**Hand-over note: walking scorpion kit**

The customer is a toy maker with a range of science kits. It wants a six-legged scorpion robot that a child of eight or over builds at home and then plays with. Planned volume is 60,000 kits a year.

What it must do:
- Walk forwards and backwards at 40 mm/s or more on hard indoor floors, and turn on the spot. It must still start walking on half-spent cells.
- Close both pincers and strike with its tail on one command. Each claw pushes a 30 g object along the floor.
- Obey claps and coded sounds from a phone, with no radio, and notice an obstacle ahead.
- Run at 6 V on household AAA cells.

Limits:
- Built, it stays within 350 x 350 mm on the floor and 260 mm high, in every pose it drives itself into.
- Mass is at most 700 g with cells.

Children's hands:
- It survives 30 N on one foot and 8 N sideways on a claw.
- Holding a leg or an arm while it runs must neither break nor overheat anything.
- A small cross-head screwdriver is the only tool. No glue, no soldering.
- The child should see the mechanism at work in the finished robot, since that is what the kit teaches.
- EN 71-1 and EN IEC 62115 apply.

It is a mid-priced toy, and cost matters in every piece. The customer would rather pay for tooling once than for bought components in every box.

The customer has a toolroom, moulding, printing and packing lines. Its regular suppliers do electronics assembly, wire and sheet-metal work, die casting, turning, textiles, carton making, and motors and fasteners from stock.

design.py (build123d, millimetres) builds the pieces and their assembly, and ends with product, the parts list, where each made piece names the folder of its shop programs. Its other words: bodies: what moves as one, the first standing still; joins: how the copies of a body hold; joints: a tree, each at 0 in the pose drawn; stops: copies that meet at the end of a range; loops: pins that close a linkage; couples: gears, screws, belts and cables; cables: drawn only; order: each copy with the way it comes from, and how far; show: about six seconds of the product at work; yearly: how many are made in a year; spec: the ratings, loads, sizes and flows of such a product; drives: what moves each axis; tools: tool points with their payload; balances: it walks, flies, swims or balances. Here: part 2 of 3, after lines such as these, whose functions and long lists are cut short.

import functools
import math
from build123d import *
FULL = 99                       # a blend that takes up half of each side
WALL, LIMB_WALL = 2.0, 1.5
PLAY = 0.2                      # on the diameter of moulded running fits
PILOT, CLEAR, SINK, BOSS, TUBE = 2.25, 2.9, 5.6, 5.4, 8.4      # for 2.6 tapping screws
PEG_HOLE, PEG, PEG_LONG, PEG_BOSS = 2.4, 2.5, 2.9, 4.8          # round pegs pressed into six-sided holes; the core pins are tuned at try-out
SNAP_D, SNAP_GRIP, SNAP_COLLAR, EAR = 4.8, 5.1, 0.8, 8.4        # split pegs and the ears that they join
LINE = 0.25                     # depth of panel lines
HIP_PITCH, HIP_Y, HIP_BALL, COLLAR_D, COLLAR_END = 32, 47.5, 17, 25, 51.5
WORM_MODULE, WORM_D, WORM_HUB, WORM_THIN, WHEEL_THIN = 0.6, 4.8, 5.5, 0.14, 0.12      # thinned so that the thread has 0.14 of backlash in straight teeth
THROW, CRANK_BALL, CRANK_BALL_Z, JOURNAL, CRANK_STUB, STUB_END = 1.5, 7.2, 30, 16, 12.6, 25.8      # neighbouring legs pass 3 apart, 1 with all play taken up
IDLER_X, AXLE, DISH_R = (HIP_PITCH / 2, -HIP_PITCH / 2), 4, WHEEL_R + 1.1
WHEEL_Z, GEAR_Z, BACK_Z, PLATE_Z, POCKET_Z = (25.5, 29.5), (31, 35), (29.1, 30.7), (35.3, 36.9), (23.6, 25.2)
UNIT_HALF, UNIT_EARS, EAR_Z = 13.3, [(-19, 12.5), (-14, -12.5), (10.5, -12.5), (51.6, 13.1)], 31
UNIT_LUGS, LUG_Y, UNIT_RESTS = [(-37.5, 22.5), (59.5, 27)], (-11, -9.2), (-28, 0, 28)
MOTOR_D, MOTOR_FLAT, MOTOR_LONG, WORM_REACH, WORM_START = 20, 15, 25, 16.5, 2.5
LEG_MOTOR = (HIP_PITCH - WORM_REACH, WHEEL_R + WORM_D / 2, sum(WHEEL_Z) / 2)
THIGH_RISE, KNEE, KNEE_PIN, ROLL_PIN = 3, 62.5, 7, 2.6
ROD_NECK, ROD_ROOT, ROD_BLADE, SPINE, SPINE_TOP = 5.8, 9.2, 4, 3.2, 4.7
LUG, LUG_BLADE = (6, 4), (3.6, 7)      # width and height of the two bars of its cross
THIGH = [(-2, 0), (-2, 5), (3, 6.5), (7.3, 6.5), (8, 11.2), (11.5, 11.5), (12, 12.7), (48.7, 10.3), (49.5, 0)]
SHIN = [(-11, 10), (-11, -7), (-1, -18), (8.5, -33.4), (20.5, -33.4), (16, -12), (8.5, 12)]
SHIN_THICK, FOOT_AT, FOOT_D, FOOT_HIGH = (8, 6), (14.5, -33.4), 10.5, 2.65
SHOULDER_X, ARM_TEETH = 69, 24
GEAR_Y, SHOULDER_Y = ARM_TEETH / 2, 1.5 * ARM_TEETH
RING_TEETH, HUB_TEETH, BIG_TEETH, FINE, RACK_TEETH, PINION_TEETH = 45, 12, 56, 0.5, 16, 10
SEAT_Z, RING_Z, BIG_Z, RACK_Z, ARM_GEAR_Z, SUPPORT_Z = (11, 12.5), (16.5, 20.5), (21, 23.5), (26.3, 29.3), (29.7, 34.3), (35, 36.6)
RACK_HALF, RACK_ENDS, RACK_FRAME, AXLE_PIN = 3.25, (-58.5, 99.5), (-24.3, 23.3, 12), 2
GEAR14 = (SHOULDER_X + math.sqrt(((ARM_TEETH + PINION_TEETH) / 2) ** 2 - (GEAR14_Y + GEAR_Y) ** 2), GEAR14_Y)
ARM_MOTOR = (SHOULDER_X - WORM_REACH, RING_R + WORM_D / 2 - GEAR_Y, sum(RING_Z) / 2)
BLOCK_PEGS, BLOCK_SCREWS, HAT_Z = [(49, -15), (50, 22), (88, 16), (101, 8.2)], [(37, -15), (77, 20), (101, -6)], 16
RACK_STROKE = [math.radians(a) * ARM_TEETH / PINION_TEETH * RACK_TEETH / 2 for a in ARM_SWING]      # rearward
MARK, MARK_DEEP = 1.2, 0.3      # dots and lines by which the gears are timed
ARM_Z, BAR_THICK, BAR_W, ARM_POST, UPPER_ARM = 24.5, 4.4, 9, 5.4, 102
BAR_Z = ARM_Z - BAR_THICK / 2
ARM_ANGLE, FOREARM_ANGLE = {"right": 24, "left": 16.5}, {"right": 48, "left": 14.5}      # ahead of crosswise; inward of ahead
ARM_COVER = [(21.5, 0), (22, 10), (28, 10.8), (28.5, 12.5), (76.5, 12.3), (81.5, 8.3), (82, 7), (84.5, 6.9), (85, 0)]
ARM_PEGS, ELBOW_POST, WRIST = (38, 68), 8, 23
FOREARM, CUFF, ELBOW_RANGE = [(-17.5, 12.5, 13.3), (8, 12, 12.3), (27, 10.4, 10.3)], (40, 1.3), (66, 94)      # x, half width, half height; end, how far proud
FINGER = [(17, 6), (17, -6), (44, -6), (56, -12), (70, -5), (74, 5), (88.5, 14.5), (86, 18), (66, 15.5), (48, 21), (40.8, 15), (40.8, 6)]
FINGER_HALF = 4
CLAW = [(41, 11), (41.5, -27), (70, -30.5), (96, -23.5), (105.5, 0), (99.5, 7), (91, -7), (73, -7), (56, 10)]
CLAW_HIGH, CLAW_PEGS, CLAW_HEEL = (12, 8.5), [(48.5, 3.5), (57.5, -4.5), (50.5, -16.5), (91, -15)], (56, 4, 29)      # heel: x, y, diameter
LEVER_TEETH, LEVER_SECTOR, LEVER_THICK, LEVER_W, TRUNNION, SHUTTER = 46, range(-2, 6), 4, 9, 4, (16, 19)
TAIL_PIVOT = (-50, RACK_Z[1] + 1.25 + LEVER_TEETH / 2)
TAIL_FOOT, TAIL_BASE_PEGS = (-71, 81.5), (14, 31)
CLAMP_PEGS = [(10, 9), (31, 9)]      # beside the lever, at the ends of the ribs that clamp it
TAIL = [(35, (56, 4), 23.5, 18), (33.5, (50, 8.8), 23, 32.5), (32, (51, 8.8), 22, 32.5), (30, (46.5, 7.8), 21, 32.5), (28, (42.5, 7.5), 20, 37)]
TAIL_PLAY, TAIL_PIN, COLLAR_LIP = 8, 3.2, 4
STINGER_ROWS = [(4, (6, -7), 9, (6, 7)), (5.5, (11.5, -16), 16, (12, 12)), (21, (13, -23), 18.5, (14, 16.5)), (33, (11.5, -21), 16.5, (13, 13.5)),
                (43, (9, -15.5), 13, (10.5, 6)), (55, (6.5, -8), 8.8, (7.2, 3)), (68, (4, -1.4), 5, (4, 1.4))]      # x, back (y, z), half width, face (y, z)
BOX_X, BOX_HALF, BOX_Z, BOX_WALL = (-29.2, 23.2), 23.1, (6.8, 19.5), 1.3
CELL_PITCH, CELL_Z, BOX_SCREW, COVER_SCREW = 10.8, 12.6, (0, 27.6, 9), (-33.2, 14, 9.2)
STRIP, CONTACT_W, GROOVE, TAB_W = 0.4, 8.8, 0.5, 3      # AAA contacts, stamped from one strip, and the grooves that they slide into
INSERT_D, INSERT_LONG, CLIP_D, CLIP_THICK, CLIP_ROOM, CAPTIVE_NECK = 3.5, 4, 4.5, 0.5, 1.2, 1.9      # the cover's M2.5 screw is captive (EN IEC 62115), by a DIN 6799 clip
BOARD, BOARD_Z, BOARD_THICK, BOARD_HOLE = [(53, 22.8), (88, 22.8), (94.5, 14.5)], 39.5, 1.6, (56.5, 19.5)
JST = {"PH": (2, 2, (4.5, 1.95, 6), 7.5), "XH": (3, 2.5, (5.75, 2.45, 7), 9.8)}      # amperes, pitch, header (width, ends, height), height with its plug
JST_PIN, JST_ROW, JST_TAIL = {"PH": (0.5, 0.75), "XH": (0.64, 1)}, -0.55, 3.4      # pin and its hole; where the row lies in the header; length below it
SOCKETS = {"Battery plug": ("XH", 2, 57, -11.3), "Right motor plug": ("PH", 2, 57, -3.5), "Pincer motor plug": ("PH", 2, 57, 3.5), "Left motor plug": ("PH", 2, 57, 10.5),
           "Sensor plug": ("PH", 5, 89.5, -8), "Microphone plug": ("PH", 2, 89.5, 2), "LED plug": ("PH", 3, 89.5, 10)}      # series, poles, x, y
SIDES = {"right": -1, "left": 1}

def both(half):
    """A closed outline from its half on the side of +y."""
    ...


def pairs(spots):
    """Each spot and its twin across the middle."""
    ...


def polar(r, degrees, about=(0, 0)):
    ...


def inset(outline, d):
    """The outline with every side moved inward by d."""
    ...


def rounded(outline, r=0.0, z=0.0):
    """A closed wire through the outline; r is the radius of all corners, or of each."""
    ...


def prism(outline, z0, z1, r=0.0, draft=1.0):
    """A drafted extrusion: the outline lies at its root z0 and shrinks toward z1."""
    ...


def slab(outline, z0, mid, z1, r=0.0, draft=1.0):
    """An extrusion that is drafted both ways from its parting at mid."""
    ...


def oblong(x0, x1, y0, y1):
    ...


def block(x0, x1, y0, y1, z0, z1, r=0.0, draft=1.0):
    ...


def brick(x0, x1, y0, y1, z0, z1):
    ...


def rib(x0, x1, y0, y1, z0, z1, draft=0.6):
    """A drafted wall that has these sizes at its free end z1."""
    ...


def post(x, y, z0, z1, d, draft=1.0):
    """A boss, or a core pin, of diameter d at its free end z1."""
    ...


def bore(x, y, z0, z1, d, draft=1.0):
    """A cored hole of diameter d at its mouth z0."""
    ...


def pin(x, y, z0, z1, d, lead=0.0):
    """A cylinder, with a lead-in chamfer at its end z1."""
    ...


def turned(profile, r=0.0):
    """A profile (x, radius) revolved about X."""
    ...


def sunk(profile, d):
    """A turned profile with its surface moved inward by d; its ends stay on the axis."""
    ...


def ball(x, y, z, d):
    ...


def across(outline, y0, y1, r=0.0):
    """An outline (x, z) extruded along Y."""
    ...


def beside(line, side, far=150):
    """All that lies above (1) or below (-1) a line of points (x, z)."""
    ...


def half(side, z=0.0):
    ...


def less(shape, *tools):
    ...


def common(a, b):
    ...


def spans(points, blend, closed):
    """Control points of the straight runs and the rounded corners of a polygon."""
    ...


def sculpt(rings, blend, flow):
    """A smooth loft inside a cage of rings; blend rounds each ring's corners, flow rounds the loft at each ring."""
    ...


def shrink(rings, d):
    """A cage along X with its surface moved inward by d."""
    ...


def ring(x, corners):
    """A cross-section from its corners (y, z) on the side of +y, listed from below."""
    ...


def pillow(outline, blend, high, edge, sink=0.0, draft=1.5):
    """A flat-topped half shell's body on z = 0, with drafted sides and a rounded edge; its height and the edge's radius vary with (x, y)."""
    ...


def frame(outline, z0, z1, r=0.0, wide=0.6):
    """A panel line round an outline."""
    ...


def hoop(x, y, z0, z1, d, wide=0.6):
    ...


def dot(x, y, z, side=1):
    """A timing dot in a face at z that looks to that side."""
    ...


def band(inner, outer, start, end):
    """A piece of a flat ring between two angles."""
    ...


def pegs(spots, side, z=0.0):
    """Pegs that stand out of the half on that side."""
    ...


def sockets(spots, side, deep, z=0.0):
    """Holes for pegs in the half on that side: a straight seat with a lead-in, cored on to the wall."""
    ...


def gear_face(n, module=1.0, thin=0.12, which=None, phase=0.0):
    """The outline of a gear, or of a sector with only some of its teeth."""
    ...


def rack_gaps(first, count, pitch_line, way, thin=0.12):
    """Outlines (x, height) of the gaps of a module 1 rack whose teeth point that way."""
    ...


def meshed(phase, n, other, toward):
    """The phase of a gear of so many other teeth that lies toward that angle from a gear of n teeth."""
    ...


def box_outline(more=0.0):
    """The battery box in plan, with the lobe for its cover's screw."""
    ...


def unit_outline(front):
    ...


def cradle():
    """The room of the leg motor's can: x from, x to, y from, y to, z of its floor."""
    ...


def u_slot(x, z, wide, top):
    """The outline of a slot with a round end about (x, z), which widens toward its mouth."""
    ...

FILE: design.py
def make_leg_housing():
    x0, x1, y0, y1, floor = cradle()
    mx, my, mz = LEG_MOTOR
    split, flap = BACK_Z[0] + 0.5, (mx - 17, mx - 8)
    with BuildPart() as housing:
        # Back wall and rim
        with BuildSketch(Plane.XY.offset(BACK_Z[0])):
            add(Face(rounded(unit_outline(18), (9, 0, 0, 9))))
        extrude(amount=BACK_Z[1] - BACK_Z[0])
        add(less(prism(unit_outline(7), BACK_Z[1], PLATE_Z[0] - 0.05, (9, 0, 0, 9)), prism(inset(unit_outline(12), 1.4), PLATE_Z[0], BACK_Z[1], (7.6, 0, 0, 7.6)),
                 block(-24, 20, 0, 20, 40, 30), *[post(x, y, 40, 30, EAR + 0.6) for x, y in UNIT_EARS]))
        # Ears for the split pegs; dish for the worm wheel, with a web to the front ear
        add([post(x, y, EAR_Z, EAR_Z - SNAP_GRIP, EAR) for x, y in UNIT_EARS])
        add([post(HIP_PITCH, 0, BACK_Z[1], POCKET_Z[0], 2 * DISH_R + 3), prism([(46, 5), (54, 3), (55.5, 12), (47, 12.5)], BACK_Z[1], EAR_Z - SNAP_GRIP + 0.3)])
        add(post(*UNIT_EARS[-1], 20, EAR_Z - SNAP_GRIP, SNAP_D + 1.2), mode=Mode.SUBTRACT)      # room for that peg's barbs
        add([brick(x0, 13, y0, 30, 20, 40), slab(oblong(13, HIP_PITCH + 14, y0, 30), 20, 24.4, 40, draft=-1)], mode=Mode.SUBTRACT)
        # Motor cradle with its sprung flap
        add(slab(oblong(x0 - 1.8, x1 + 1.8, y0 - 1.7, my + 7.5), floor - 1.5, split, BACK_Z[1] + 2.3))
        add([brick(x0 - 1.6, x1 + 1.6, my + 7, y1 + 1.5, floor - 1.5, floor)])
        add([rib(x0, x1, y0, y1 + 3, 40, floor), block(x0 - 3, x1 + 3, 0, y0 + 1, 40, BACK_Z[1]), post(HIP_PITCH, 0, 40, POCKET_Z[1], 2 * DISH_R)], mode=Mode.SUBTRACT)
        add([Plane.YZ * prism(u_slot(my, mz, d, 40), x - 3, x + 3, (d / 2, d / 2, 0, 0), 0) for x, d in ((x0, 10.2), (x1, 6.2))], mode=Mode.SUBTRACT)
        hook = [(y1 + 0.05, floor - 0.5), (y1 + 1.45, floor - 0.5), (y1 + 1.3, mz + 4), (y1 + 0.8, mz + 5.4), (y1 + 0.2, mz + 5.4), (y1 - 0.6, mz + 3.9), (y1 - 0.6, mz + 3.35), (y1 + 0.17, mz + 1.5)]
        add(common(Plane.YZ * prism(hook, flap[0] - 1, flap[1] + 1, 0, 0), block(*flap, 20, 40, floor - 0.5, 40)))
        add(brick(flap[0] - 0.4, flap[1] + 0.4, y1 - 2.4, y1 + 0.05, 10, floor + 1), mode=Mode.SUBTRACT)
        # Lugs for the two screws
        (ax, az), (bx, bz) = UNIT_LUGS
        add([block(ax - 4, ax + 4, *LUG_Y, split, az - 3.3, 0, 0.6), block(HIP_PITCH + 17.7, bx + 4, *LUG_Y, BACK_Z[1], bz - 3.3, 0, 0.6)])
        add([across(u_slot(x, z, CLEAR, 15), LUG_Y[0] - 1, LUG_Y[1] + 1, (1.4, 1.4, 0, 0)) for x, z in UNIT_LUGS], mode=Mode.SUBTRACT)
        holes = [pin(x, y, 20, 36, SNAP_D + 0.15) for x, y in UNIT_EARS] + [pin(x, 0, 27, 32, CRANK_STUB + PLAY) for x in (0, -HIP_PITCH)]
        add(holes + [pin(x, 0, 20, 32, AXLE + PLAY) for x in (IDLER_X[1], HIP_PITCH)], mode=Mode.SUBTRACT)
    return housing.part


def make_leg_plate():
    ex = UNIT_EARS[-1][0]
    outline = [(-HIP_PITCH - UNIT_HALF, -UNIT_HALF), (HIP_PITCH + 10, -UNIT_HALF), (ex + 1, UNIT_HALF), (-HIP_PITCH - UNIT_HALF, UNIT_HALF)]
    axle_ends = (WHEEL_Z[1] + 0.7, BACK_Z[0])      # the first stops short of the worm wheel, the second enters the housing
    with BuildPart() as plate:
        with BuildSketch(Plane.XY.offset(PLATE_Z[0])):
            add(Face(rounded(outline, (9, 11, 0, 9))))
        extrude(amount=PLATE_Z[1] - PLATE_Z[0])
        add(less(prism(outline, PLATE_Z[1], PLATE_Z[1] + 0.6, (9, 11, 0, 9), 0), prism(inset(outline, 1.2), PLATE_Z[1], 40, (7.8, 9.8, 0, 7.8), 0), *[pin(x, y, 30, 40, EAR - 1) for x, y in UNIT_EARS]))
        add([post(x, y, PLATE_Z[1], EAR_Z + SNAP_COLLAR, EAR) for x, y in UNIT_EARS])
        add([pin(x, 0, GEAR_Z[1] + 0.15, PLATE_Z[1] + 1.2, AXLE + 3) for x in IDLER_X] + [bore(x, 0, PLATE_Z[0], z, AXLE + 0.06, 0.6) for x, z in zip(IDLER_X, axle_ends)])
        chamfer([edge for edge in plate.edges() if edge.center().Z < GEAR_Z[0] and edge.geom_type == GeomType.CIRCLE], 0.3)
        with Locations(*[(k * HIP_PITCH, 0, PLATE_Z[1]) for k in (-1, 0, 1)]):
            Hole((JOURNAL + PLAY) / 2, 3)
        add([pin(x, y, 30, 40, SNAP_D + 0.15) for x, y in UNIT_EARS] + [post(x, 0, 40, GEAR_Z[1] - 1, 1.6) for x in IDLER_X], mode=Mode.SUBTRACT)
    return plate.part


# ---------------------------------------------------------------- pincer gear block, rack and tail lever
def motor_bay():
    x, y, _ = ARM_MOTOR
    return x - MOTOR_LONG - 0.1, x + 0.1, y - MOTOR_D / 2 - 0.1, y + MOTOR_D / 2 + 0.1


AXLES = [(SHOULDER_X, -GEAR_Y, RING_Z[0] - 1.3), (*GEAR14, BIG_Z[0] - 0.15), (SHOULDER_X, GEAR_Y, ARM_GEAR_Z[0] - 0.15)]      # x, y, top of the boss
BLOCK_PEG_Z = SUPPORT_Z[1] - SNAP_GRIP - SNAP_COLLAR / 2


def make_motor_seat():
    x0, x1, y0, y1 = motor_bay()
    _, my, mz = ARM_MOTOR
    rear, top, floor = RACK_FRAME[1] - RACK_STROKE[0] + 0.05, BLOCK_PEG_Z - SNAP_COLLAR / 2, mz - MOTOR_FLAT / 2 - 0.05
    outline = [(rear - 0.2, -20.5), (84, -20.5), (106.5, -11), (106.5, 11.5), (90, 21), (78, 26), (56, 27.3), (44.5, 27.3), (44.5, 16.5), (rear - 0.2, 16.5)]
    with BuildPart() as seat:
        with BuildSketch(Plane.XY.offset(SEAT_Z[0])):
            add(Face(rounded(outline, 1.5)))
        extrude(amount=SEAT_Z[1] - SEAT_Z[0])
        # Motor bay; the horns on its rear wall guide the rack and stop it
        add([rib(rear, x1 + 1.5, y0 - 1.5, y1 + 1.5, SEAT_Z[1], RACK_Z[1]), block(rear + 0.2, x1 + 1.3, y0 - 1.3, y1 + 1.3, SEAT_Z[0], floor - 1.5)])
        add([rib(x0, x1, y0, y1, 40, floor), block(x0 + 0.6, x1 + 3, y0 - 3, y1 + 3, 40, RACK_Z[0] - 0.1), rib(20, 30, -RACK_HALF - 0.15, 8, 40, RACK_Z[0] - 0.1)], mode=Mode.SUBTRACT)
        add([Plane.YZ * prism(u_slot(my, mz, d, 40), x - 3, x + 3, (d / 2, d / 2, 0, 0), 0) for x, d in ((x0, 10.2), (x1, 6.2))], mode=Mode.SUBTRACT)
        # Bosses for the axle pins, posts for the split pegs, hats for the three screws
        add([post(x, y, SEAT_Z[1], z, 4.6) for x, y, z in AXLES] + [post(x, y, SEAT_Z[1], top, EAR) for x, y in BLOCK_PEGS])
        add([post(x, y, SEAT_Z[1], HAT_Z + 1.5, EAR + 0.2) for x, y in BLOCK_SCREWS])
        floors = [(x, y, SUPPORT_Z[1] - (12 if y > 0 else 24)) for x, y, _ in AXLES]
        holes = [h for x, y, z in floors for h in (pin(x, y, z + 3, z, AXLE_PIN - 0.02), post(x, y, z + 10, z + 2.3, AXLE_PIN + 0.06, 1.2))]
        holes += [h for x, y in BLOCK_PEGS for h in (post(x, y, 10, top - SNAP_GRIP, 6.1), pin(x, y, 20, 32, SNAP_D + 0.15))]
        holes += [h for x, y in BLOCK_SCREWS for h in (post(x, y, 10, HAT_Z, BOSS + 0.2), pin(x, y, 15, 20, CLEAR))]
        add(holes + [post(*AXLES[2][:2], 10, AXLES[2][2] - 6.3, 2.2)], mode=Mode.SUBTRACT)
    return seat.part


def make_gear_support():
    outline = [(43, -19), (54, -22.5), (62, -22.5), (88, -16), (105, 4), (105, 11), (89, 20), (66, 22.6), (54, 26), (43, 21)]
    under, keep = SUPPORT_Z[0], ARM_MOTOR[2] + MOTOR_FLAT / 2 + 0.05
    with BuildPart() as support:
        with BuildSketch(Plane.XY.offset(under)):
            add(Face(rounded(outline, 3)))
        extrude(amount=SUPPORT_Z[1] - under)
        add([post(x, y, SUPPORT_Z[1], SUPPORT_Z[1] - SNAP_GRIP, EAR) for x, y in BLOCK_PEGS])
        # Keepers for the motor and the rack; thrust rings for the gears, capped over their axles
        add([rib(44.5, 45.8, 5, 10, under, keep), rib(44.5, 45.8, -3, 2.5, under, RACK_Z[1] + 0.15), rib(GEAR14[0] - 3, GEAR14[0] + 3, RACK_HALF + 0.2, RACK_HALF + 1.5, under, RACK_Z[0] + 0.2)])
        add([pin(x, y, SUPPORT_Z[1] + 1.3, ARM_GEAR_Z[1] + 0.4, 4.6) for x, y, _ in AXLES])
        # Posts and a rest for the board
        add([post(x, y, under, BOARD_Z, 4.6) for x, y in pairs([BOARD_HOLE])] + [rib(84.5, 85.8, -5, 5, under, BOARD_Z)])
        holes = [pin(x, y, 30, 40, SNAP_D + 0.15) for x, y in BLOCK_PEGS] + [pin(x, y, 30, SUPPORT_Z[1] + 0.1, AXLE_PIN + 0.1) for x, y, _ in AXLES]
        add(holes + [bore(x, y, BOARD_Z + 0.5, under - 0.5, 1.9, 1.2) for x, y in pairs([BOARD_HOLE])], mode=Mode.SUBTRACT)
        # A line points at the dot of each arm core
        add([arm_at(side) * brick(-20, -12, -MARK / 2, MARK / 2, SUPPORT_Z[1] - MARK_DEEP, SUPPORT_Z[1] + 0.1) for side in SIDES], mode=Mode.SUBTRACT)
    return support.part


CLUTCH_R, NOSE_R, NOSE_HIGH, NOTCH_COUNT = 10.2, 3.5, 0.5, 9
LEAF, LEAF_HIGH, PAD = (7.9, 9.2), 2.9, (66, 98)      # radii of the sprung leaves; angles of the pads that centre the ring
NOSE_AT = CLUTCH_R + NOSE_HIGH - NOSE_R


def make_clutch_ring():
    with BuildPart() as clutch:
        with BuildSketch(Plane.XY.offset(RING_Z[0])):
            add(gear_face(RING_TEETH, WORM_MODULE, WHEEL_THIN))
            Circle(CLUTCH_R, mode=Mode.SUBTRACT)
            with PolarLocations(NOSE_AT - 0.03, NOTCH_COUNT):
                Circle(NOSE_R, mode=Mode.SUBTRACT)
        extrude(amount=RING_Z[1] - RING_Z[0])
    return clutch.part


def make_clutch_hub():
    """Three sprung noses drive the ring's notches; each leaf gives 6 N a mm and is strained 1.1% at most. Greased (friction 0.1) they let go at
    19 mN m closing and 28 opening; at a friction of 0.2, at 26 and 46, still under the 59 at which the motor stalls on half-spent cells."""
    low, spoke = RING_Z[0] - 1.15, sum(PAD) / 2
    with BuildPart() as hub:
        with BuildSketch(Plane.XY.offset(RING_Z[0])):
            with PolarLocations(NOSE_AT, 3):
                Circle(NOSE_R)
            with PolarLocations(0, 3):
                add(band(2, CLUTCH_R, 18, 106), mode=Mode.SUBTRACT)
            Circle(LEAF[0] + 0.2, mode=Mode.SUBTRACT)
            with PolarLocations(0, 3):
                add(band(*LEAF, -12, spoke))
                add(band(LEAF[0] - 0.3, CLUTCH_R - 0.15, *PAD))
        extrude(amount=LEAF_HIGH)
        add([Rot(0, 0, spoke + 120 * k) * slab(oblong(0, CLUTCH_R - 0.1, -1.1, 1.1), low, RING_Z[0] + 0.3, RING_Z[0] + LEAF_HIGH) for k in range(3)])
        add([Rot(0, 0, spoke + 120 * k) * brick(LEAF[1], CLUTCH_R + 1.3, -1, 1, low, RING_Z[0] - 0.05) for k in range(3)])      # feet under the ring
        add(post(0, 0, low, BIG_Z[0] - 0.3, 7))
        with BuildSketch(Plane.XY.offset(BIG_Z[0] - 0.3)):
            add(gear_face(HUB_TEETH, FINE, 0.07))
        extrude(amount=BIG_Z[1] - BIG_Z[0] + 0.8)
        add(post(0, 0, BIG_Z[1], ARM_GEAR_Z[0] - 0.15, 4.3))
        add(pin(0, 0, 10, 40, AXLE_PIN + 0.15), mode=Mode.SUBTRACT)
    return hub.part


def make_step_gear():
    """Gear 14: driven by the clutch, it moves the rack and the arm gears."""
    levels = [(BIG_TEETH, FINE, 0.07, *BIG_Z), (RACK_TEETH, 1, 0.12, RACK_Z[0] - 0.2, RACK_Z[1] + 0.1), (PINION_TEETH, 1, 0.14, RACK_Z[1] + 0.1, ARM_GEAR_Z[1] - 0.5)]
    with BuildPart() as gear:
        for teeth, module, thin, z0, z1 in levels:
            with BuildSketch(Plane.XY.offset(z0)):
                add(gear_face(teeth, module, thin))
            extrude(amount=z1 - z0)
        add([post(0, 0, BIG_Z[1], RACK_Z[0] - 0.2, RACK_TEETH + 2.6, 10), post(0, 0, ARM_GEAR_Z[1] - 0.5, ARM_GEAR_Z[1] + 0.2, 6.4, 10)])
        coring = post(0, 0, 20, RACK_Z[1] - 1.5, 10.4).fuse(post(0, 0, 20, BIG_Z[1] + 0.9, 15))
        add([less(coring, post(0, 0, 30, 19, 4.6)), pin(0, 0, 10, 40, AXLE_PIN + 0.15)], mode=Mode.SUBTRACT)
        add(dot(*polar(RACK_TEETH / 2 - 1.3, rack_mesh()[0] * 360 / RACK_TEETH), RACK_Z[1] + 0.1), mode=Mode.SUBTRACT)
    return gear.part


def make_arm_gear():
    z0, z1 = ARM_GEAR_Z
    with BuildPart() as gear:
        with BuildSketch(Plane.XY.offset(z0)):
            add(gear_face(ARM_TEETH, thin=0.14))
            Circle(AXLE_PIN / 2 + 0.075, mode=Mode.SUBTRACT)
        extrude(amount=z1 - z0)
        add([hoop(0, 0, z, z + s * 1.4, ARM_TEETH - 6, 6.2) for z, s in ((z0, 1), (z1, -1))], mode=Mode.SUBTRACT)
    return gear.part


def pincer_phases():
    """How each gear of the block is turned when all timing marks meet."""
    toward = math.degrees(math.atan2(GEAR14[1] + GEAR_Y, GEAR14[0] - SHOULDER_X))
    right = meshed(ARM_ANGLE["right"] + 90, ARM_TEETH, ARM_TEETH, 90)
    step = meshed(right, ARM_TEETH, PINION_TEETH, toward)
    return {"right": right, "left": meshed(right, ARM_TEETH, ARM_TEETH, 90), "step": step, "clutch": meshed(step, BIG_TEETH, HUB_TEETH, toward + 180)}


def rack_mesh():
    """The step gear's marked tooth, and where its gap lies along the rack."""
    tooth, ahead = divmod((90 - pincer_phases()["step"]) * RACK_TEETH / 360, 1)
    return tooth, GEAR14[0] + ahead * math.pi


def make_rack():
    """One dot meets the step gear's; the other lies just ahead of the tail lever's marked tooth."""
    (x0, x1), (f0, f1, wide), (z0, z1), px = RACK_ENDS, RACK_FRAME, RACK_Z, TAIL_PIVOT[0]
    marked, last = rack_mesh()[1], px + LEVER_SECTOR[-1] * math.pi
    with BuildPart() as rack:
        with BuildSketch(Plane.XY.offset(z0)):
            Polygon(*oblong(x0, x1, -RACK_HALF + 0.1, RACK_HALF), align=None)
            with Locations(((f0 + f1) / 2, 0)):
                RectangleRounded(f1 - f0, 2 * wide, 1.5)
                RectangleRounded(f1 - f0 - 6, 2 * wide - 6, 1.5, mode=Mode.SUBTRACT)      # the battery leads rise through here
            for gap in rack_gaps(marked - 3 * math.pi, 8, 1 - RACK_HALF, -1):
                Polygon(*gap, align=None, mode=Mode.SUBTRACT)
        extrude(amount=z1 - z0)
        gaps = rack_gaps(px + LEVER_SECTOR[0] * math.pi, len(LEVER_SECTOR), z1 + 1.25, 1)
        add(less(brick(x0, last - 0.2, -2.6, 2.6, z1, z1 + 2.15), *[across(gap, -4, 4) for gap in gaps]))
        add([dot(marked, 0.5, z1), dot(last + 1, 0, z1)], mode=Mode.SUBTRACT)
    return rack.part


def make_tail_lever():
    """x forward, y up, about its trunnions."""
    tab, foot, t = TAIL_FOOT[0] - TAIL_PIVOT[0], TAIL_FOOT[1] - TAIL_PIVOT[1], LEVER_THICK / 2
    top, w = foot + TAIL_BASE_PEGS[1] + 5, LEVER_W / 2
    bar = [(3.5, 2.5), (tab + w, foot - 1), (tab + w, top), (tab - w, top), (tab - w, foot - 3.5), (-3.5, -2.5)]
    with BuildPart() as lever:
        with BuildSketch():
            add(gear_face(LEVER_TEETH, which=LEVER_SECTOR, phase=-90))
            add(Face(rounded(bar, (0, 4, 4, 4, 6, 0))))
            add(band(*SHUTTER, 90, 156))      # shutter under the slot
            with Locations(*[(tab, foot + h) for h in TAIL_BASE_PEGS]):
                Circle(PEG_BOSS / 2 + 0.1, mode=Mode.SUBTRACT)
        extrude(amount=t - 0.05, both=True)
        add([post(0, 0, 0, s * 3.7, 10) for s in (1, -1)] + [pin(0, 0, 0, s * 6.6, TRUNNION, 0.3) for s in (1, -1)])
        add([hoop(0, 0, s * 1.2, s * 4, 7.6, 1.8) for s in (1, -1)], mode=Mode.SUBTRACT)
        add([dot(*polar(LEVER_TEETH / 2 - 1.3, LEVER_SECTOR[-1] * 360 / LEVER_TEETH - 90), s * (t - 0.05), s) for s in (1, -1)], mode=Mode.SUBTRACT)
    return lever.part


# ---------------------------------------------------------------- battery box and board
CELLS = [(k - 1.5) * CELL_PITCH for k in range(4)]
BOX_INSIDE = (BOX_X[0] + BOX_WALL + 0.2, BOX_X[1] - BOX_WALL - 0.2)
# Piece, end of the box (0 rear, 1 front), y
CONTACTS = [("Spring contact", 0, CELLS[0]), ("Button contact", 0, CELLS[3]), ("Rear twin contact", 0, 0), ("Twin contact", 1, -CELL_PITCH), ("Twin contact", 1, CELL_PITCH)]


def contact_guides():
    """T-shaped ribs on the end walls, beside every contact: its edges slide in behind their heads."""
    stem, low, guides = (CELL_PITCH - CONTACT_W) / 2 - 0.15, BOX_Z[0] + 2.8, []
    for end, places in enumerate(((-2, -1, 1, 2), (-2, 0, 2))):
        tee = rib(-1, GROOVE + 0.6, -stem, stem, BOX_Z[1], low).fuse(rib(GROOVE + 0.1, GROOVE + 1.1, -stem - 0.9, stem + 0.9, BOX_Z[1], low))
        guides += [Pos(BOX_INSIDE[end], k * CELL_PITCH) * Rot(0, 0, 180 * end) * tee for k in places]
    return guides


def make_battery_box():
    (x0, x1), (z0, z1), (sx, sy, sz) = BOX_INSIDE, BOX_Z, COVER_SCREW
    with BuildPart() as box:
        add(slab(oblong(*BOX_X, -BOX_HALF, BOX_HALF), z0, z0 + 1.4, z1, 1, 0.6))
        add([post(sx, sy, sz, sz + 7.5, 2 * INSERT_D), block(sx, BOX_X[0] + 1, sy - 2.4, sy + 2.4, sz, sz + 7.5)])
        add([brick(x - 3.4, x + 3.4, math.copysign(BOX_HALF - 1, y), y + math.copysign(3.4, y), z - 1.6, z) for x, y, z in pairs([BOX_SCREW])])
        add(less(rib(x0, x1, -2 * CELL_PITCH, 2 * CELL_PITCH, 5, z1 - BOX_WALL), *contact_guides()), mode=Mode.SUBTRACT)
        add([brick(-16, 10, y - 0.6, y + 0.6, z1 - 1, z1 - 3.7) for y in (-CELL_PITCH, 0, CELL_PITCH)])      # ridges between the cells
        add([brick(x0, x0 + 1, y - TAB_W / 2 - 0.1, y + TAB_W / 2 + 0.1, z1 - 2, z1 + 1) for _, _, y in CONTACTS[:2]], mode=Mode.SUBTRACT)      # for the solder tabs
        add([pin(sx, sy, sz - 1, sz + CLIP_ROOM, CLIP_D + 0.7), pin(sx, sy, sz, sz + 8, INSERT_D)], mode=Mode.SUBTRACT)
        add([brick(x1 - 1, BOX_X[1] + 1, -4.3, 4.3, 5, z0 + 2.6)] + [pin(x, y, 5, 15, CLEAR) for x, y, _ in pairs([BOX_SCREW])], mode=Mode.SUBTRACT)
    return box.part


def make_battery_cover():
    z, front, (sx, sy, sz) = BOX_Z[0], BOX_X[1] - 0.5, COVER_SCREW
    with BuildPart() as cover:
        with BuildSketch(Plane.XY.offset(z)):
            add(Face(rounded([(min(x, front), y) for x, y in box_outline()], 0.8)))
        extrude(amount=-1.5)
        add(post(sx, sy, z - 1, sz, 7.2))      # a cup sinks the screw's head
        add([post(sx, sy, 4, sz - 1.5, SINK - 0.4), pin(sx, sy, 4, sz + 1, CLEAR)], mode=Mode.SUBTRACT)
        add(across([(front - 1, z), (front, z), (front + 0.5, z + 0.5), (front + 1.8, z + 0.5), (front + 2.7, z + 1), (front + 2.7, z + 1.6), (front + 0.2, z + 1.7), (front - 1, z + 0.7)], -4, 4))      # hook, with a lead-in
        add([brick(-12, 6, y - 1, y + 1, z, z + 0.55) for y in CELLS])
    return cover.part


def pin_row(series, poles, x=0.0, y=0.0):
    """The pins of a header that stands at (x, y)."""
    return [(x + JST_ROW, y + JST[series][1] * (k - (poles - 1) / 2)) for k in range(poles)]


def make_main_board():
    with BuildPart() as board:
        with BuildSketch():
            Polygon(*both(BOARD), align=None)
            with Locations(*pairs([BOARD_HOLE])):
                Circle(1.2, mode=Mode.SUBTRACT)
            for socket in SOCKETS.values():
                with Locations(*pin_row(*socket)):
                    Circle(JST_PIN[socket[0]][1] / 2, mode=Mode.SUBTRACT)
        extrude(amount=BOARD_THICK)
    return board.part


# ---------------------------------------------------------------- legs
ROD = math.hypot(HIP_Y - CRANK_BALL_Z, THROW)
CONE = math.degrees(math.atan2(THROW, HIP_Y - CRANK_BALL_Z))
THIGH_PEGS, SHIN_PEGS = [(17, 0), (39, 0)], [(6.5, -10), (12.5, -24)]


def thigh_skin(depth=0.0):
    """The barrel with the hip ball at its root, x outward from the ball's centre."""
    barrel, r = turned(sunk(THIGH, depth), (0, 0, 0, 0, 0.6, 0, 0, 0.6, 0) if not depth else 0), HIP_BALL / 2 - depth
    return barrel.fuse(less(Rot(0, 90, 0) * ball(0, 0, 0, 2 * r), turned([(-12, 0), (-12, 12), (depth - 5.4, 12), (depth - 6.1, 0)])))


def thigh_fittings():
    """Crank rod with its blunt ball, roll pins and knee lug. Rod and lug are crosses in section."""
    neck, root, t = ROD_NECK / 2, ROD_ROOT / 2, ROD_BLADE / 2
    cone = turned([(-ROD, 0), (-ROD, neck), (2.5 - ROD, neck), (-6, root), (-3, root), (-2.8, 0)])
    shank = common(cone, slab(oblong(-ROD - 1, 0, -t, t), -6, 0, 6).fuse(brick(-ROD - 1, 0, -6, 6, -t, t)))
    rod = Rot(0, THIGH_RISE, 0) * shank.fuse(less(ball(-ROD, 0, 0, CRANK_BALL), turned([(-ROD - 5, 0), (-ROD - 5, 4), (-ROD - 2.2, 4), (-ROD - 2.4, 0)])))
    rolls = [Plane.XZ * pin(0, 0, s * 7.05, s * (HIP_BALL / 2 + 2.1), ROLL_PIN, 0.3) for s in (1, -1)]
    return [rod, *rolls, *[brick(THIGH[-1][0] - 1.45, KNEE, -w / 2, w / 2, -h / 2, h / 2) for w, h in (LUG, LUG_BLADE)]]


def thigh_notches(more=0.1):
    """The room that the cover leaves the fittings."""
    r, root, t = ROLL_PIN / 2 + more, ROD_ROOT / 2 + more, ROD_BLADE / 2 + more
    rolls = [brick(-r, r, s * (7 - 5 * more), s * 11, -1, r) for s in (1, -1)]
    rod = [brick(-8, 5 * more - 3.2, -w, w, -1, h + 0.4) for w, h in ((root, t), (t, root))]
    return [*rod, *rolls, *[brick(THIGH[-1][0] - 1.45 - 10 * more, KNEE, -w / 2 - more, w / 2 + more, -1, h / 2 + more) for w, h in (LUG, LUG_BLADE)]]

def make_thigh():
    (hip, _), (knee, _), end, reach = *THIGH_PEGS, THIGH[-1][0], SHIN_THICK[0] - 0.9
    # A bulkhead under the rod, and two spines that rise into the cover, carry the rod and the lug into the shell
    spines = [rib(x0, x1, -SPINE / 2, SPINE / 2, -15, SPINE_TOP + 0.5) for x0, x1 in ((-3.5, hip - 0.4), (knee + 0.4, end + 2))]
    crests = [[(-3.3, -1), (hip - 2.8, -1), (hip - 2.8, 1), (8.5, SPINE_TOP - 0.2), (-3.3, SPINE_TOP)], [(knee + 2.8, -1), (end - 1, -1), (end - 1, 3.3), (end - 3, 3.3), (knee + 2.8, 1)]]
    with BuildPart() as thigh:
        add(thigh_skin())
        add(half(1), mode=Mode.SUBTRACT)
        add(less(thigh_skin(LIMB_WALL), *[post(x, y, -15, 1, 3.6) for x, y in THIGH_PEGS], *spines, rib(-8, -2.6, -ROD_ROOT / 2 - 0.1, ROD_ROOT / 2 + 0.1, -15, 1)), mode=Mode.SUBTRACT)
        add([common(spine, across(crest, -5, 5)) for spine, crest in zip(spines, crests)])
        add(thigh_fittings() + pegs(THIGH_PEGS, -1))
        add(Pos(KNEE, 0) * Rot(0, 0, 90) * turned([(-reach - 0.1, 0), (-reach, KNEE_PIN / 2), (reach, KNEE_PIN / 2), (reach + 0.1, 0)]))
        add([brick(KNEE - 2, KNEE + 4, -reach + 1.6, reach - 1.6, s * 2, s * 5) for s in (1, -1)], mode=Mode.SUBTRACT)
    return thigh.part


def limb_lines(strip, start, end, ring, d):
    """Panel lines on top of a limb: a middle strip, a line down each side from which a riveted panel starts, and a ring."""
    sides = [frame(oblong(start, end, s * 3.4, s * 8.2), 3, 20, (0, 1.5, 1.5, 0)).fuse(brick(start - 0.2, start + 0.7, s * 2.3, s * 14, 3, 20)) for s in (1, -1)]
    return [frame(oblong(strip, end - 0.5, -1.8, 1.8), 3, 20, 1), *sides, *[pin(end - 2.8, s * 5.8, 3, 20, 1.6) for s in (1, -1)], hoop(ring, 0, 3, 20, d)]


def make_thigh_cover():
    lines = limb_lines(14, 20, 34, 40, 7) + [frame(oblong(45.3, 47.7, -2, 2), 3, 20, 0.6, 0.5)]
    with BuildPart() as cover:
        add(thigh_skin())
        add([less(line, thigh_skin(LINE)) for line in lines], mode=Mode.SUBTRACT)
        add(less(thigh_skin(LIMB_WALL), *[post(x, y, 15, -1, PEG_BOSS) for x, y in THIGH_PEGS]), mode=Mode.SUBTRACT)
        add(half(-1), mode=Mode.SUBTRACT)
        add(thigh_notches() + sockets(THIGH_PEGS, 1, 8.5), mode=Mode.SUBTRACT)
    return cover.part


def shin_skin(depth=0.0):
    down = lambda knee, foot: lambda x, y: knee + (foot - knee) * y / FOOT_AT[1]
    return pillow(SHIN, (FULL, 6, FULL, 2, 2, FULL, FULL), down(*SHIN_THICK), down(5.4, 2.4), depth)


def shin_notches():
    """Where the thigh's lug and the foot's neck pass the wall."""
    lug = [block(THIGH[-1][0] - KNEE - 1, -5, -h / 2 - 0.12, h / 2 + 0.12, -1, w / 2 + 0.1) for w, h in (LUG, LUG_BLADE)]
    return [*lug, Pos(*FOOT_AT) * Rot(0, 0, -90) * turned([(-3, 0), (-3, 2.55), (1, 2.55), (1, 0)])]


def shin(with_pegs):
    """The half on +Z; x outward, y up from the knee."""
    neck = THIGH[-1][0] - KNEE + 0.15
    line = prism([(-5, -21), (30, -13), (30, -12.4), (-5, -20.4)], -1, 12, 0, 0)
    pads = [prism([(-4, 6), (6, 5), (9, -9), (24, -9), (24, 16), (-4, 16)], -1, 3.2), block(14, 26, -26, -21, -1, 1.7)]
    with BuildPart() as shell:
        add(shin_skin())
        add(common(turned([(neck, 0), (neck + 0.3, 5.3), (-7.5, 5.3), (-7.5, 0)]), half(1)))
        add(less(line, shin_skin(LINE)), mode=Mode.SUBTRACT)
        add([common(pad, shin_skin(-0.3)) for pad in pads])
        add(less(shin_skin(LIMB_WALL), *[post(x, y, 10, -2, 3.6 if with_pegs else PEG_BOSS) for x, y in SHIN_PEGS]), mode=Mode.SUBTRACT)
        add(shin_notches() + [pin(0, 0, 3, 12, KNEE_PIN + 0.15), post(0, 0, 12, SHIN_THICK[0] - 0.7, KNEE_PIN + 1.2, 20)], mode=Mode.SUBTRACT)
        add(pegs(SHIN_PEGS, 1) if with_pegs else sockets(SHIN_PEGS, 1, 5), mode=Mode.ADD if with_pegs else Mode.SUBTRACT)
    return shell.part


def mirrored(part, about=Plane.XY):
    with BuildPart() as twin:
        add(part)
        mirror(about=about, mode=Mode.REPLACE)
    return twin.part


def make_shin_peg_half():
    return shin(True)


def make_shin_socket_half():
    return mirrored(shin(False))


def make_foot():
    """x points down from the shin's end."""
    r = FOOT_D / 2
    with BuildPart() as foot:
        add(turned([(-3.1, 0), (-3, 3.2), (-1.7, 3.2), (-1.65, 2.5), (0, 2.5), (0.05, r), (FOOT_HIGH - 0.6, r), (FOOT_HIGH, 0)], (0, 0.4, 0, 0, 0, 0.4, 1.2, 0)))
    return foot.part


# ---------------------------------------------------------------- arms
def make_arm_core():
    """Toothed sector, bar and elbow eye; x runs out along the upper arm from the shoulder. The bar is solid where no cover braces it."""
    (z0, z1), top = ARM_GEAR_Z, BAR_Z + BAR_THICK
    with BuildPart() as core:
        with BuildSketch(Plane.XY.offset(z0)):
            add(gear_face(ARM_TEETH, thin=0.14, which=range(-5, 6), phase=180))
        extrude(amount=z1 - z0)
        add(Rot(0, -90, 0) * turned([(BAR_Z, 0), (BAR_Z, 5.2), (top, 5.26), (z0, 5.26), (z1, 5.2), (z1, 0)]))
        add([post(UPPER_ARM, 0, top, BAR_Z, ELBOW_POST + 5), block(1, UPPER_ARM, -BAR_W / 2, BAR_W / 2, top, BAR_Z)])
        coring = [block(a, b, -2.6, 2.6, BAR_Z - 1, top - 1.8, 1) for a, b in ((26, ARM_PEGS[0] - 4.5), (ARM_PEGS[0] + 4.5, ARM_PEGS[1] - 4.5), (ARM_PEGS[1] + 4.5, 80))]
        coring += [common(hoop(0, 0, z1 - 2.5, z1 + 1, 18.4, 3.7), prism([(-0.5, 0), (-5, -14), (-14, -14), (-14, 14), (-5, 14)], z0, z1 + 2, 0, 0))]
        add(coring + [dot(1.4 - ARM_TEETH / 2, 0, z1)], mode=Mode.SUBTRACT)
        add([bore(0, 0, BAR_Z - 0.5, z1 + 1, ARM_POST + 0.55, 0.75), pin(UPPER_ARM, 0, 20, 40, ELBOW_POST + PLAY)] + [pin(x, 0, 20, 40, PEG_BOSS + 0.25) for x in ARM_PEGS], mode=Mode.SUBTRACT)
    return core.part


def arm_skin(depth=0.0):
    return turned(sunk(ARM_COVER, depth), (0, 1.5, 0, 0.6, 4, 0.6, 0, 0.5, 0) if not depth else (0, 0, 0, 0, 2.5, 0, 0, 0, 0))


def bar_room():
    t = BAR_THICK / 2 + 0.05
    return brick(ARM_COVER[0][0] - 1, ARM_COVER[-1][0] + 1, -BAR_W / 2 - 0.1, BAR_W / 2 + 0.1, -t, t)


def arm_cover(side):
    spots = [(x, 0) for x in ARM_PEGS]
    lines, groove = limb_lines(32, 45, 62, 71, 8), turned([(24.5, 10.8), (25.2, 9.95), (25.9, 10.9)])
    with BuildPart() as cover:
        add(arm_skin())
        add(groove, mode=Mode.SUBTRACT)
        if side > 0:
            add([less(line, arm_skin(LINE)) for line in lines], mode=Mode.SUBTRACT)
        add(less(arm_skin(LIMB_WALL).fuse(bar_room()), *[post(x, y, side * 15, -side * 3, PEG_BOSS) for x, y in spots]), mode=Mode.SUBTRACT)
        add(half(-side), mode=Mode.SUBTRACT)
        add(pegs(spots, side) if side > 0 else sockets(spots, side, 10.5), mode=Mode.ADD if side > 0 else Mode.SUBTRACT)
    return cover.part


def make_upper_arm_top():
    return arm_cover(1)


def make_upper_arm_bottom():
    return arm_cover(-1)


@functools.cache
def forearm_skin(depth=0.0):
    """x forward from the elbow, y toward the robot's middle on the right arm; the cuff has two grooves."""
    (rear, w0, h0), middle, (c0, w, h), (c1, proud) = *FOREARM, CUFF
    grooves = [] if depth else [row for x in (c0 + 4.5, c0 + 8.5) for row in ((x - 0.8, proud), (x, proud - 0.55), (x + 0.8, proud))]
    rows = [(rear + 0.7, w0, h0), middle, (c0, w, h), *((x, w + d, h + d) for x, d in [(c0 + (2 if depth else 0.8), proud), *grooves, (c1 - 0.5, proud)])]
    section = lambda x, wide, high: ring(x, [(wide - 0.6, -high), (wide, 0), (wide - 0.6, high)])
    end = lambda x: ring(x, [(4, -1.2), (5, 0), (4, 1.2)])
    rings = [end(rear), *(section(*row) for row in rows), end(c1)]
    flow = (0, 7 - depth, 6, *[0] * (len(rows) - 3), 1.5, 0)
    return sculpt(shrink(rings, depth) if depth else rings, (4.5 - depth, 1, 4.5 - depth, 4.5 - depth, 1, 4.5 - depth), flow)


def forearm_ring():
    return less(brick(12.7, 13.3, -20, 20, -20, 20), forearm_skin(0.3))


def forearm_pads():
    """Raised panels on the outer side."""
    return [common(slab(oblong(x0, x1, -16, -8), z0, 0, z1), forearm_skin(-0.3)) for x0, x1, z0, z1 in ((-8, 8, -8, 7), (14.5, 19, -3, 5.5))]


def forearm_notches():
    """Where the upper arm's bar swings, and where the finger's tongue comes in."""
    (a, b), w, t = ELBOW_RANGE, BAR_W / 2 + 0.05, BAR_THICK / 2 + 0.15
    fan = [polar(7.5, a, polar(w, a - 90)), polar(22, a, polar(w, a - 90)), polar(22, b, polar(w, b + 90)), polar(7.5, b, polar(w, b + 90))]
    return [prism(fan, -t, t, 0, 0), slab(oblong(CUFF[0] - 4, CUFF[0] + 2, -6.15, 6.15), -FINGER_HALF - 0.05, 0, FINGER_HALF + 0.05)]


def wrist_rib(side):
    """A rib across the wrist's boss in the half on that side; the screw clamps the finger's tongue between the two"""
    return rib(WRIST - 0.6, WRIST + 0.6, -15, 15, side * 15, side * FINGER_HALF)


def make_right_forearm_cover():
    eye = BAR_THICK / 2
    inside = [less(post(0, 0, 15, eye, ELBOW_POST + 4.4), post(0, 0, 0, 16, ELBOW_POST + 1.4)), post(0, 0, 15, eye, BOSS), post(WRIST, 0, 15, 0, BOSS), wrist_rib(1)]
    lines = [hoop(-7, 0, 5, 20, 7.4), *[frame(oblong(-2, 11.5, s * 3.6, s * 7.4), 5, 20, 1.8) for s in (1, -1)], *[pin(0.2, s * 5.5, 5, 20, 1.5) for s in (1, -1)]]
    with BuildPart() as cover:
        add(forearm_skin())
        add(forearm_ring(), mode=Mode.SUBTRACT)
        add([less(line, forearm_skin(0.35)) for line in lines], mode=Mode.SUBTRACT)
        add(forearm_pads() + [common(block(6, 20, -2.2, 2.2, 5, 20, 0.5, 0), forearm_skin(-0.5))])
        add(less(forearm_skin(LIMB_WALL), *inside), mode=Mode.SUBTRACT)
        add(half(-1), mode=Mode.SUBTRACT)
        add(forearm_notches() + [bore(x, 0, -0.5, z, PILOT) for x, z in ((0, 11), (WRIST, 9))], mode=Mode.SUBTRACT)
    return cover.part


def make_right_forearm_tray():
    """Its elbow post is 0.4 short, so that the screw squeezes the eye."""
    eye = BAR_THICK / 2
    with BuildPart() as tray:
        add(forearm_skin())
        add(forearm_ring(), mode=Mode.SUBTRACT)
        add(forearm_pads())
        add(less(forearm_skin(LIMB_WALL), post(0, 0, -15, -eye, ELBOW_POST + 3.5), post(WRIST, 0, -15, 1, TUBE), wrist_rib(-1)), mode=Mode.SUBTRACT)
        add(half(1), mode=Mode.SUBTRACT)
        add(post(0, 0, -eye - 1, eye - 0.4, ELBOW_POST - 0.1, 1.2))
        add(forearm_notches() + [h for x, z in ((0, 0.2), (WRIST, -1.6)) for h in (post(x, 0, -15, z, SINK - 0.2), pin(x, 0, z - 1, 5, CLEAR))], mode=Mode.SUBTRACT)
    return tray.part


def make_left_forearm_cover():
    return mirrored(make_right_forearm_cover(), Plane.XZ)


def make_left_forearm_tray():
    return mirrored(make_right_forearm_tray(), Plane.XZ)


FINGER_ROUND = (1.5, 1.5, 2, 5, 4, 14, 0.8, 1.5, 30, 8, 3, 0)


def make_right_finger():
    t = FINGER_HALF
    room = [(43, 3), (45.5, -3.5), (56, -8.3), (68.5, -4), (72.5, 6), (79, 11.5), (78, 14.8), (66, 13.6), (48, 18.5), (42.8, 13.8)]
    with BuildPart() as finger:
        add([prism(FINGER, -t, 0.5, FINGER_ROUND), prism(inset(FINGER, 0.3), 0.5, t, FINGER_ROUND)])      # a step runs round its edge
        add(prism([(56, 14), (67, 1.5), (78, 14)], t - 0.4, t + 1, 0.8, 0), mode=Mode.SUBTRACT)
        coring = [less(prism(room, -t - 1, t - 1.8, 1.5), *[post(x, y, t, -t - 2, 7.6) for x, y in CLAW_PEGS[:2]]), block(29, 41, -4.2, 4.2, -t - 1, t - 1.8, 1)]
        add(coring + [prism([(80.8, 11.9), (85.8, 15), (85, 16.2), (80, 15.4)], -t - 1, t - 1.8, 0.4)], mode=Mode.SUBTRACT)
        add([post(WRIST, 0, -t - 1, t + 1, TUBE + 0.2)] + [post(x, y, -t - 1, t + 1, PEG_BOSS + 0.1) for x, y in CLAW_PEGS[:2]], mode=Mode.SUBTRACT)
    return finger.part


def make_left_finger():
    return mirrored(make_right_finger(), Plane.XZ)


@functools.cache
def claw_skin(depth=0.0):
    root, tip = CLAW_HIGH
    high = lambda x, y: root + (tip - root) * (x - CLAW[0][0]) / (CLAW[4][0] - CLAW[0][0])
    return pillow(CLAW, (9, 6, FULL, FULL, 3, 2.5, FULL, FULL, 8), high, lambda x, y: 0.35 * high(x, y), depth)


def finger_room():
    return prism(inset([(36, -6), *FINGER[2:6], (70, 25), (36, 25)], -0.25), -1, FINGER_HALF + 0.05)


def claw_rings():
    return [less(brick(80, 81.2, -35, 0, -1, 20), claw_skin(0.5))]


def make_right_claw_top():
    a, b, c = CLAW_PEGS[:3]
    plates = [prism([(44.5, 6.5), (46, -22.5), (61, -25), (75, -24.5), (74, -9.5), (64, -3.5), (53, 6.5)], 5, 20, (3, 1, 30, 0, 0, 20, 5), 0),
              prism([(85, -10.3), (86.5, -22), (96.5, -17), (101, 0.5), (98.5, 0), (92, -9)], 5, 20, (0, 0, 12, 0.8, 0.8, 8), 0)]
    with BuildPart() as shell:
        add(claw_skin())
        add(claw_rings(), mode=Mode.SUBTRACT)
        add([common(plate, claw_skin(-0.6)) for plate in plates])
        add([less(mark, claw_skin(0.15)) for mark in (pin(*a, 5, 20, 5.4), pin(*b, 5, 20, 5.4), hoop(*c, 5, 20, 7, 1), pin(*c, 5, 20, 3))], mode=Mode.SUBTRACT)
        add(less(claw_skin(LIMB_WALL).fuse(finger_room()), *[post(x, y, 15, -2, 4.6) for x, y in CLAW_PEGS]), mode=Mode.SUBTRACT)
        add(pegs(CLAW_PEGS, 1))
    return shell.part


def make_left_claw_bottom():
    """Built on +Z and turned over in place; its round heel lies under the finger."""
    hx, hy, d = CLAW_HEEL
    heel = lambda depth: Pos(hx, hy) * Rot(0, -90, 0) * turned([(3, 0), (3, d / 2 - depth), (10 - depth, d / 2 - 0.2 - depth), (10 - depth, 0)], (0, 0, 3 - depth, 0))
    with BuildPart() as shell:
        add([claw_skin(), heel(0)])
        add(claw_rings(), mode=Mode.SUBTRACT)
        add(less(claw_skin(LIMB_WALL).fuse(finger_room(), common(heel(LIMB_WALL), half(1, 3.5))), *[post(x, y, 15, -2, 4.6) for x, y in CLAW_PEGS]), mode=Mode.SUBTRACT)
        add(sockets(CLAW_PEGS, 1, 7.5), mode=Mode.SUBTRACT)
    return shell.part


def make_left_claw_top():
    return mirrored(make_right_claw_top(), Plane.XZ)


def make_right_claw_bottom():
    return mirrored(make_left_claw_bottom())


# ---------------------------------------------------------------- tail
def next_pin(k):
    """Where link k carries the next: x along the link, y toward the inside of the arch."""
    _, (along, inward), _, bend = TAIL[k]
    return Pos(along, inward) * Rot(0, 0, bend)


def collar(d, depth=0.0):
    """The short tube that closes round the ball of the link before."""
    return turned([(-COLLAR_LIP - 0.55, 0), (-COLLAR_LIP + 0.08, d / 2 - depth), (6, d / 2 - depth), (6, 0)])


def collar_bore(d, end=5.5, more=0.0):
    return turned([(-6, 0), (-6, d / 2 - LIMB_WALL + more), (end, d / 2 - LIMB_WALL + more), (end + 0.5, 0)])


def barrel(k, depth=0.0):
    d, (along, _), _, _ = TAIL[k]
    r, x0, x1 = d / 2, 3 if k else 4.5, along - 11
    waist = x0 + 0.38 * (x1 - x0)
    groove = [(waist, r)] if depth else [(waist - 0.4, r), (waist, r - 0.35), (waist + 0.4, r)]
    profile = [(x0 - 0.6, 0), (x0 + 0.2, r - 1.2), *groove, (x1 - 0.4, r - 1.5), (x1 + 0.6, 0)]
    return Pos(0, 1.5 * bool(k)) * turned(sunk(profile, depth), [0, 1 * (not depth), *[0] * len(groove), 1 * (not depth), 0])


def tail_neck(k, depth=0.0):
    """Three ribs that turn the corner, and the ball. The last rib's cone is the next link's stop, both ways."""
    _, _, d, bend = TAIL[k]
    r, slope = d / 2, math.tan(math.radians(TAIL_PLAY / 2))
    corner = Pos((next_pin(k) * Pos(-COLLAR_LIP, r)).position)
    places = [corner * Rot(0, 0, bend * f) * Pos(0, -r) for f in (0.3, 0.6)] + [next_pin(k) * Rot(0, 0, -TAIL_PLAY / 2) * Pos(-COLLAR_LIP - 0.03, 0)]
    disc = lambda q, long: turned([(-long - 0.5, 0), (-long, q - depth), (-depth - (q - depth) * slope, q - depth), (-depth, 0)])
    return [at * disc(r + more, 7.5 + depth * f) for at, more, f in zip(places, (0.1, -0.3, -0.7), (2.5, 1 if k else 2, 1))] + [next_pin(k) * ball(0, 0, 0, d - 2 * LIMB_WALL - 0.4 - 2 * depth)]


def tail_pegs(k):
    return [(x, 0) for x in TAIL_BASE_PEGS] + pairs(CLAMP_PEGS) if not k else [(15, 1.5), (TAIL[k][1][0] - 22, 1.5 - 7), (TAIL[k][1][0] - 22, 1.5 + 7)]


def lever_slot(end=7.5):
    return brick(0, end, -LEVER_W / 2 - 0.1, LEVER_W / 2 + 0.1, 0.05 - LEVER_THICK / 2, LEVER_THICK / 2 - 0.05)


def lever_clamp():
    """Ribs in each half of the base that bear on the lever's face, along it and across it, and flank its edges"""
    ribs = [rib(0, TAIL_BASE_PEGS[1] + 4.5, -0.6, 0.6, 20, -1)] + [rib(x - 0.6, x + 0.6, -y, y, 20, -1) for x, y in CLAMP_PEGS]
    return [less(each, lever_slot(40)) for each in ribs]


def tail_half(k, with_pegs):
    """The half of link k on +Z; link 0 is the base."""
    d, (along, _), ahead, _ = TAIL[k]
    x1, spots = along - 11, tail_pegs(k)
    inside = [post(x, y, 20, -1, 3.6 if with_pegs and (k or y) else PEG_BOSS) for x, y in spots] + ([] if k else lever_clamp())
    lines = [frame([(0.38 * x1 + 3.3, 0.15 * d), (x1 - 4, 0.28 * d), (x1 - 4, 0.42 * d), (0.38 * x1 + 3.3, 0.42 * d)], 3, 25), pin(x1 - 7, 0.35 * d, 3, 25, 1.6)]
    # The plate along the back starts at the waist, and ends in a riveted tab
    back = [(0.38 * x1 + 2, -30), (0.38 * x1 + 2, 1.5 - 0.37 * d), (x1 - 7, 1.5 - 0.36 * d), (x1 - 7, 1.5 - 0.18 * d), (x1 + 5, 1.5 - 0.18 * d), (x1 + 5, -30)]
    lines += [common(frame(back, 3, 25, (0, 0, 0, 2, 0, 0)), brick(0.38 * x1 + 2.8, x1 - 1.6, -20, 0, 0, 30)), hoop(x1 - 4, 1.5 - 0.27 * d, 3, 25, 2.6)]
    with BuildPart() as shell:
        add(barrel(k))
        add([less(line, barrel(k, LINE + 0.1)) for line in lines], mode=Mode.SUBTRACT)
        add(tail_neck(k) + ([collar(TAIL[k - 1][2])] if k else []))
        add(next_pin(k) * pin(0, 0, 5, ahead / 2, TAIL_PIN, 0.3))
        add(less(barrel(k, LIMB_WALL).fuse(*tail_neck(k, LIMB_WALL)), *inside), mode=Mode.SUBTRACT)
        add(half(-1), mode=Mode.SUBTRACT)
        add([collar_bore(TAIL[k - 1][2]), pin(0, 0, -20, 20, TAIL_PIN + PLAY)] if k else [lever_slot()], mode=Mode.SUBTRACT)
        add(pegs(spots, 1) if with_pegs else sockets(spots, 1, d / 2 - (4 if k else 6)), mode=Mode.ADD if with_pegs else Mode.SUBTRACT)
    return shell.part


def make_tail_base_left():
    return tail_half(0, True)


def make_tail_base_right():
    return mirrored(tail_half(0, False))


def make_segment_1_left():
    return tail_half(1, True)


def make_segment_1_right():
    return mirrored(tail_half(1, False))


def make_segment_2_left():
    return tail_half(2, True)


def make_segment_2_right():
    return mirrored(tail_half(2, False))


def make_segment_3_left():
    return tail_half(3, True)


def make_segment_3_right():
    return mirrored(tail_half(3, False))


def make_segment_4_left():
    return tail_half(4, True)


def make_segment_4_right():
    return mirrored(tail_half(4, False))


STINGER_PEGS, STINGER_FLOW = [(17, 0), (42, 0)], (0, 4, FULL, FULL, FULL, FULL, 0)


@functools.cache
def stinger_skin(depth=0.0):
    """x runs from the last pin to the sting, z out of the arch. The room inside ends short of the tip."""
    more = 0.7 * (LIMB_WALL - depth)
    rows = STINGER_ROWS[:-1] + [(65, (2.8 + more, -1.8 - more), 3.8 + more, (2.8 + more, 0.35 + more))] if depth > 0 else STINGER_ROWS
    rings = [ring(x, [back, (wide, 0), face]) for x, back, wide, face in rows]
    return sculpt(shrink(rings, depth) if depth else rings, (5, 2, 2, 2, 2, 5), STINGER_FLOW)


def stinger_half(side):
    d = TAIL[-1][2]
    panel = prism(both([(8.5, 9), (21, 11), (33, 10.3), (43, 8.3), (55, 5.2), (64, 2.8)]), 0.3, 30, 1.5, 0)
    drop = [(9, 4), (10, -11), (21, -18), (33, -15.5), (51, -2.5), (52, 0.3), (33, 6), (19, 9.5)]      # a pad on each flank
    crest = Wire([Edge.make_bezier(*s) for s in spans([Vector(x, 0, face[1]) for x, _, _, face in STINGER_ROWS], STINGER_FLOW, False)])
    steps = [crest @ t + (crest % t).cross(Vector(0, 1, 0)) * -depth for k in range(14) for t, depth in (((k + 1.6) / 15.8, 0.52), ((k + 2.3) / 15.8, 0.1))]
    with BuildPart() as shell:
        add(stinger_skin())
        add(common(stinger_skin(-0.3), across(drop, -25, 25, (8, 12, 25, 40, 1.2, 0.5, 40, 20))))
        if side > 0:
            add(common(panel, beside([(p.X, p.Z) for p in steps], 1)), mode=Mode.SUBTRACT)      # ribbed face
        else:
            add(less(brick(40.7, 41.3, -20, 20, -30, -12), stinger_skin(LINE - 0.03)), mode=Mode.SUBTRACT)      # a line across the back
        add(collar(d))
        add(less(stinger_skin(LIMB_WALL), *[post(x, y, side * 25, -side, 3.6 if side < 0 else PEG_BOSS) for x, y in STINGER_PEGS]), mode=Mode.SUBTRACT)
        add(half(-side), mode=Mode.SUBTRACT)
        add([collar_bore(d, 8), Plane.XZ * pin(0, 0, -20, 20, TAIL_PIN + PLAY)], mode=Mode.SUBTRACT)
        add(pegs(STINGER_PEGS, side) if side < 0 else sockets(STINGER_PEGS[:1], side, 14) + sockets(STINGER_PEGS[1:], side, 5.5), mode=Mode.ADD if side < 0 else Mode.SUBTRACT)
    return shell.part


def make_stinger_face():
    return stinger_half(1)


def make_stinger_back():
    return stinger_half(-1)


# ---------------------------------------------------------------- bought parts
MOTOR_TABS = [(s * 3, 2, -MOTOR_LONG - 4) for s in (1, -1)]


def make_motor():
    """The can of a 130 motor, with its two solder tabs."""
    with BuildPart() as can:
        with BuildSketch():
            Circle(MOTOR_D / 2)
            Rectangle(MOTOR_D, MOTOR_FLAT, mode=Mode.INTERSECT)
        extrude(amount=-MOTOR_LONG)
        add([pin(0, 0, 0, 1.6, 6), pin(0, 0, -MOTOR_LONG, -MOTOR_LONG - 2, 10)] + [brick(x - 0.2, x + 0.2, y - 0.9, y + 0.9, -MOTOR_LONG - 2, z) for x, y, z in MOTOR_TABS])
        add([pin(0, 0, 2, -30, 2.06)] + [brick(s * 2.5, s * 4.5, MOTOR_FLAT / 2 - 0.6, 9, -14, -7) for s in (1, -1)], mode=Mode.SUBTRACT)
    return can.part


def make_motor_shaft():
    with BuildPart() as shaft:
        add(pin(0, 0, -MOTOR_LONG - 3, 9.5, 2, 0.2))
    return shaft.part


def tapping_screw(d, long):
    head, high = 1.89 * d, 0.83 * d
    with BuildPart() as screw:
        add(Rot(0, -90, 0) * turned([(-long, 0), (-long, 0.1 * d), (0.8 * d - long, d / 2), (0, d / 2), (0, head / 2), (0.58 * high, head / 2), (high, 0.335 * head), (high, 0)]))
        add([Rot(0, 0, a) * brick(-0.5 * d, 0.5 * d, -0.12 * d, 0.12 * d, 0.45 * high, high) for a in (0, 90)], mode=Mode.SUBTRACT)
    return screw.part


def make_screw():
    return tapping_screw(2.6, 10)


def make_board_screw():
    return tapping_screw(2.2, 6)


def dowel(long):
    with BuildPart() as steel:
        Cylinder(AXLE_PIN / 2, long, align=(Align.CENTER, Align.CENTER, Align.MIN))
        chamfer(steel.edges().filter_by(GeomType.CIRCLE), 0.2)
    return steel.part


def make_long_axle():
    return dowel(24)


def make_short_axle():
    return dowel(12)


CELL_LONG, BUTTON, SPRING = 44.3, 1.4, 3.7      # IEC LR03


def make_cell():
    with BuildPart() as cell:
        add(Rot(0, -90, 0) * turned([(0, 0), (0, 4.75), (0.5, 5.15), (42.6, 5.15), (43.1, 4.75), (43.1, 1.85), (CELL_LONG, 1.85), (CELL_LONG, 0)]))
    return cell.part
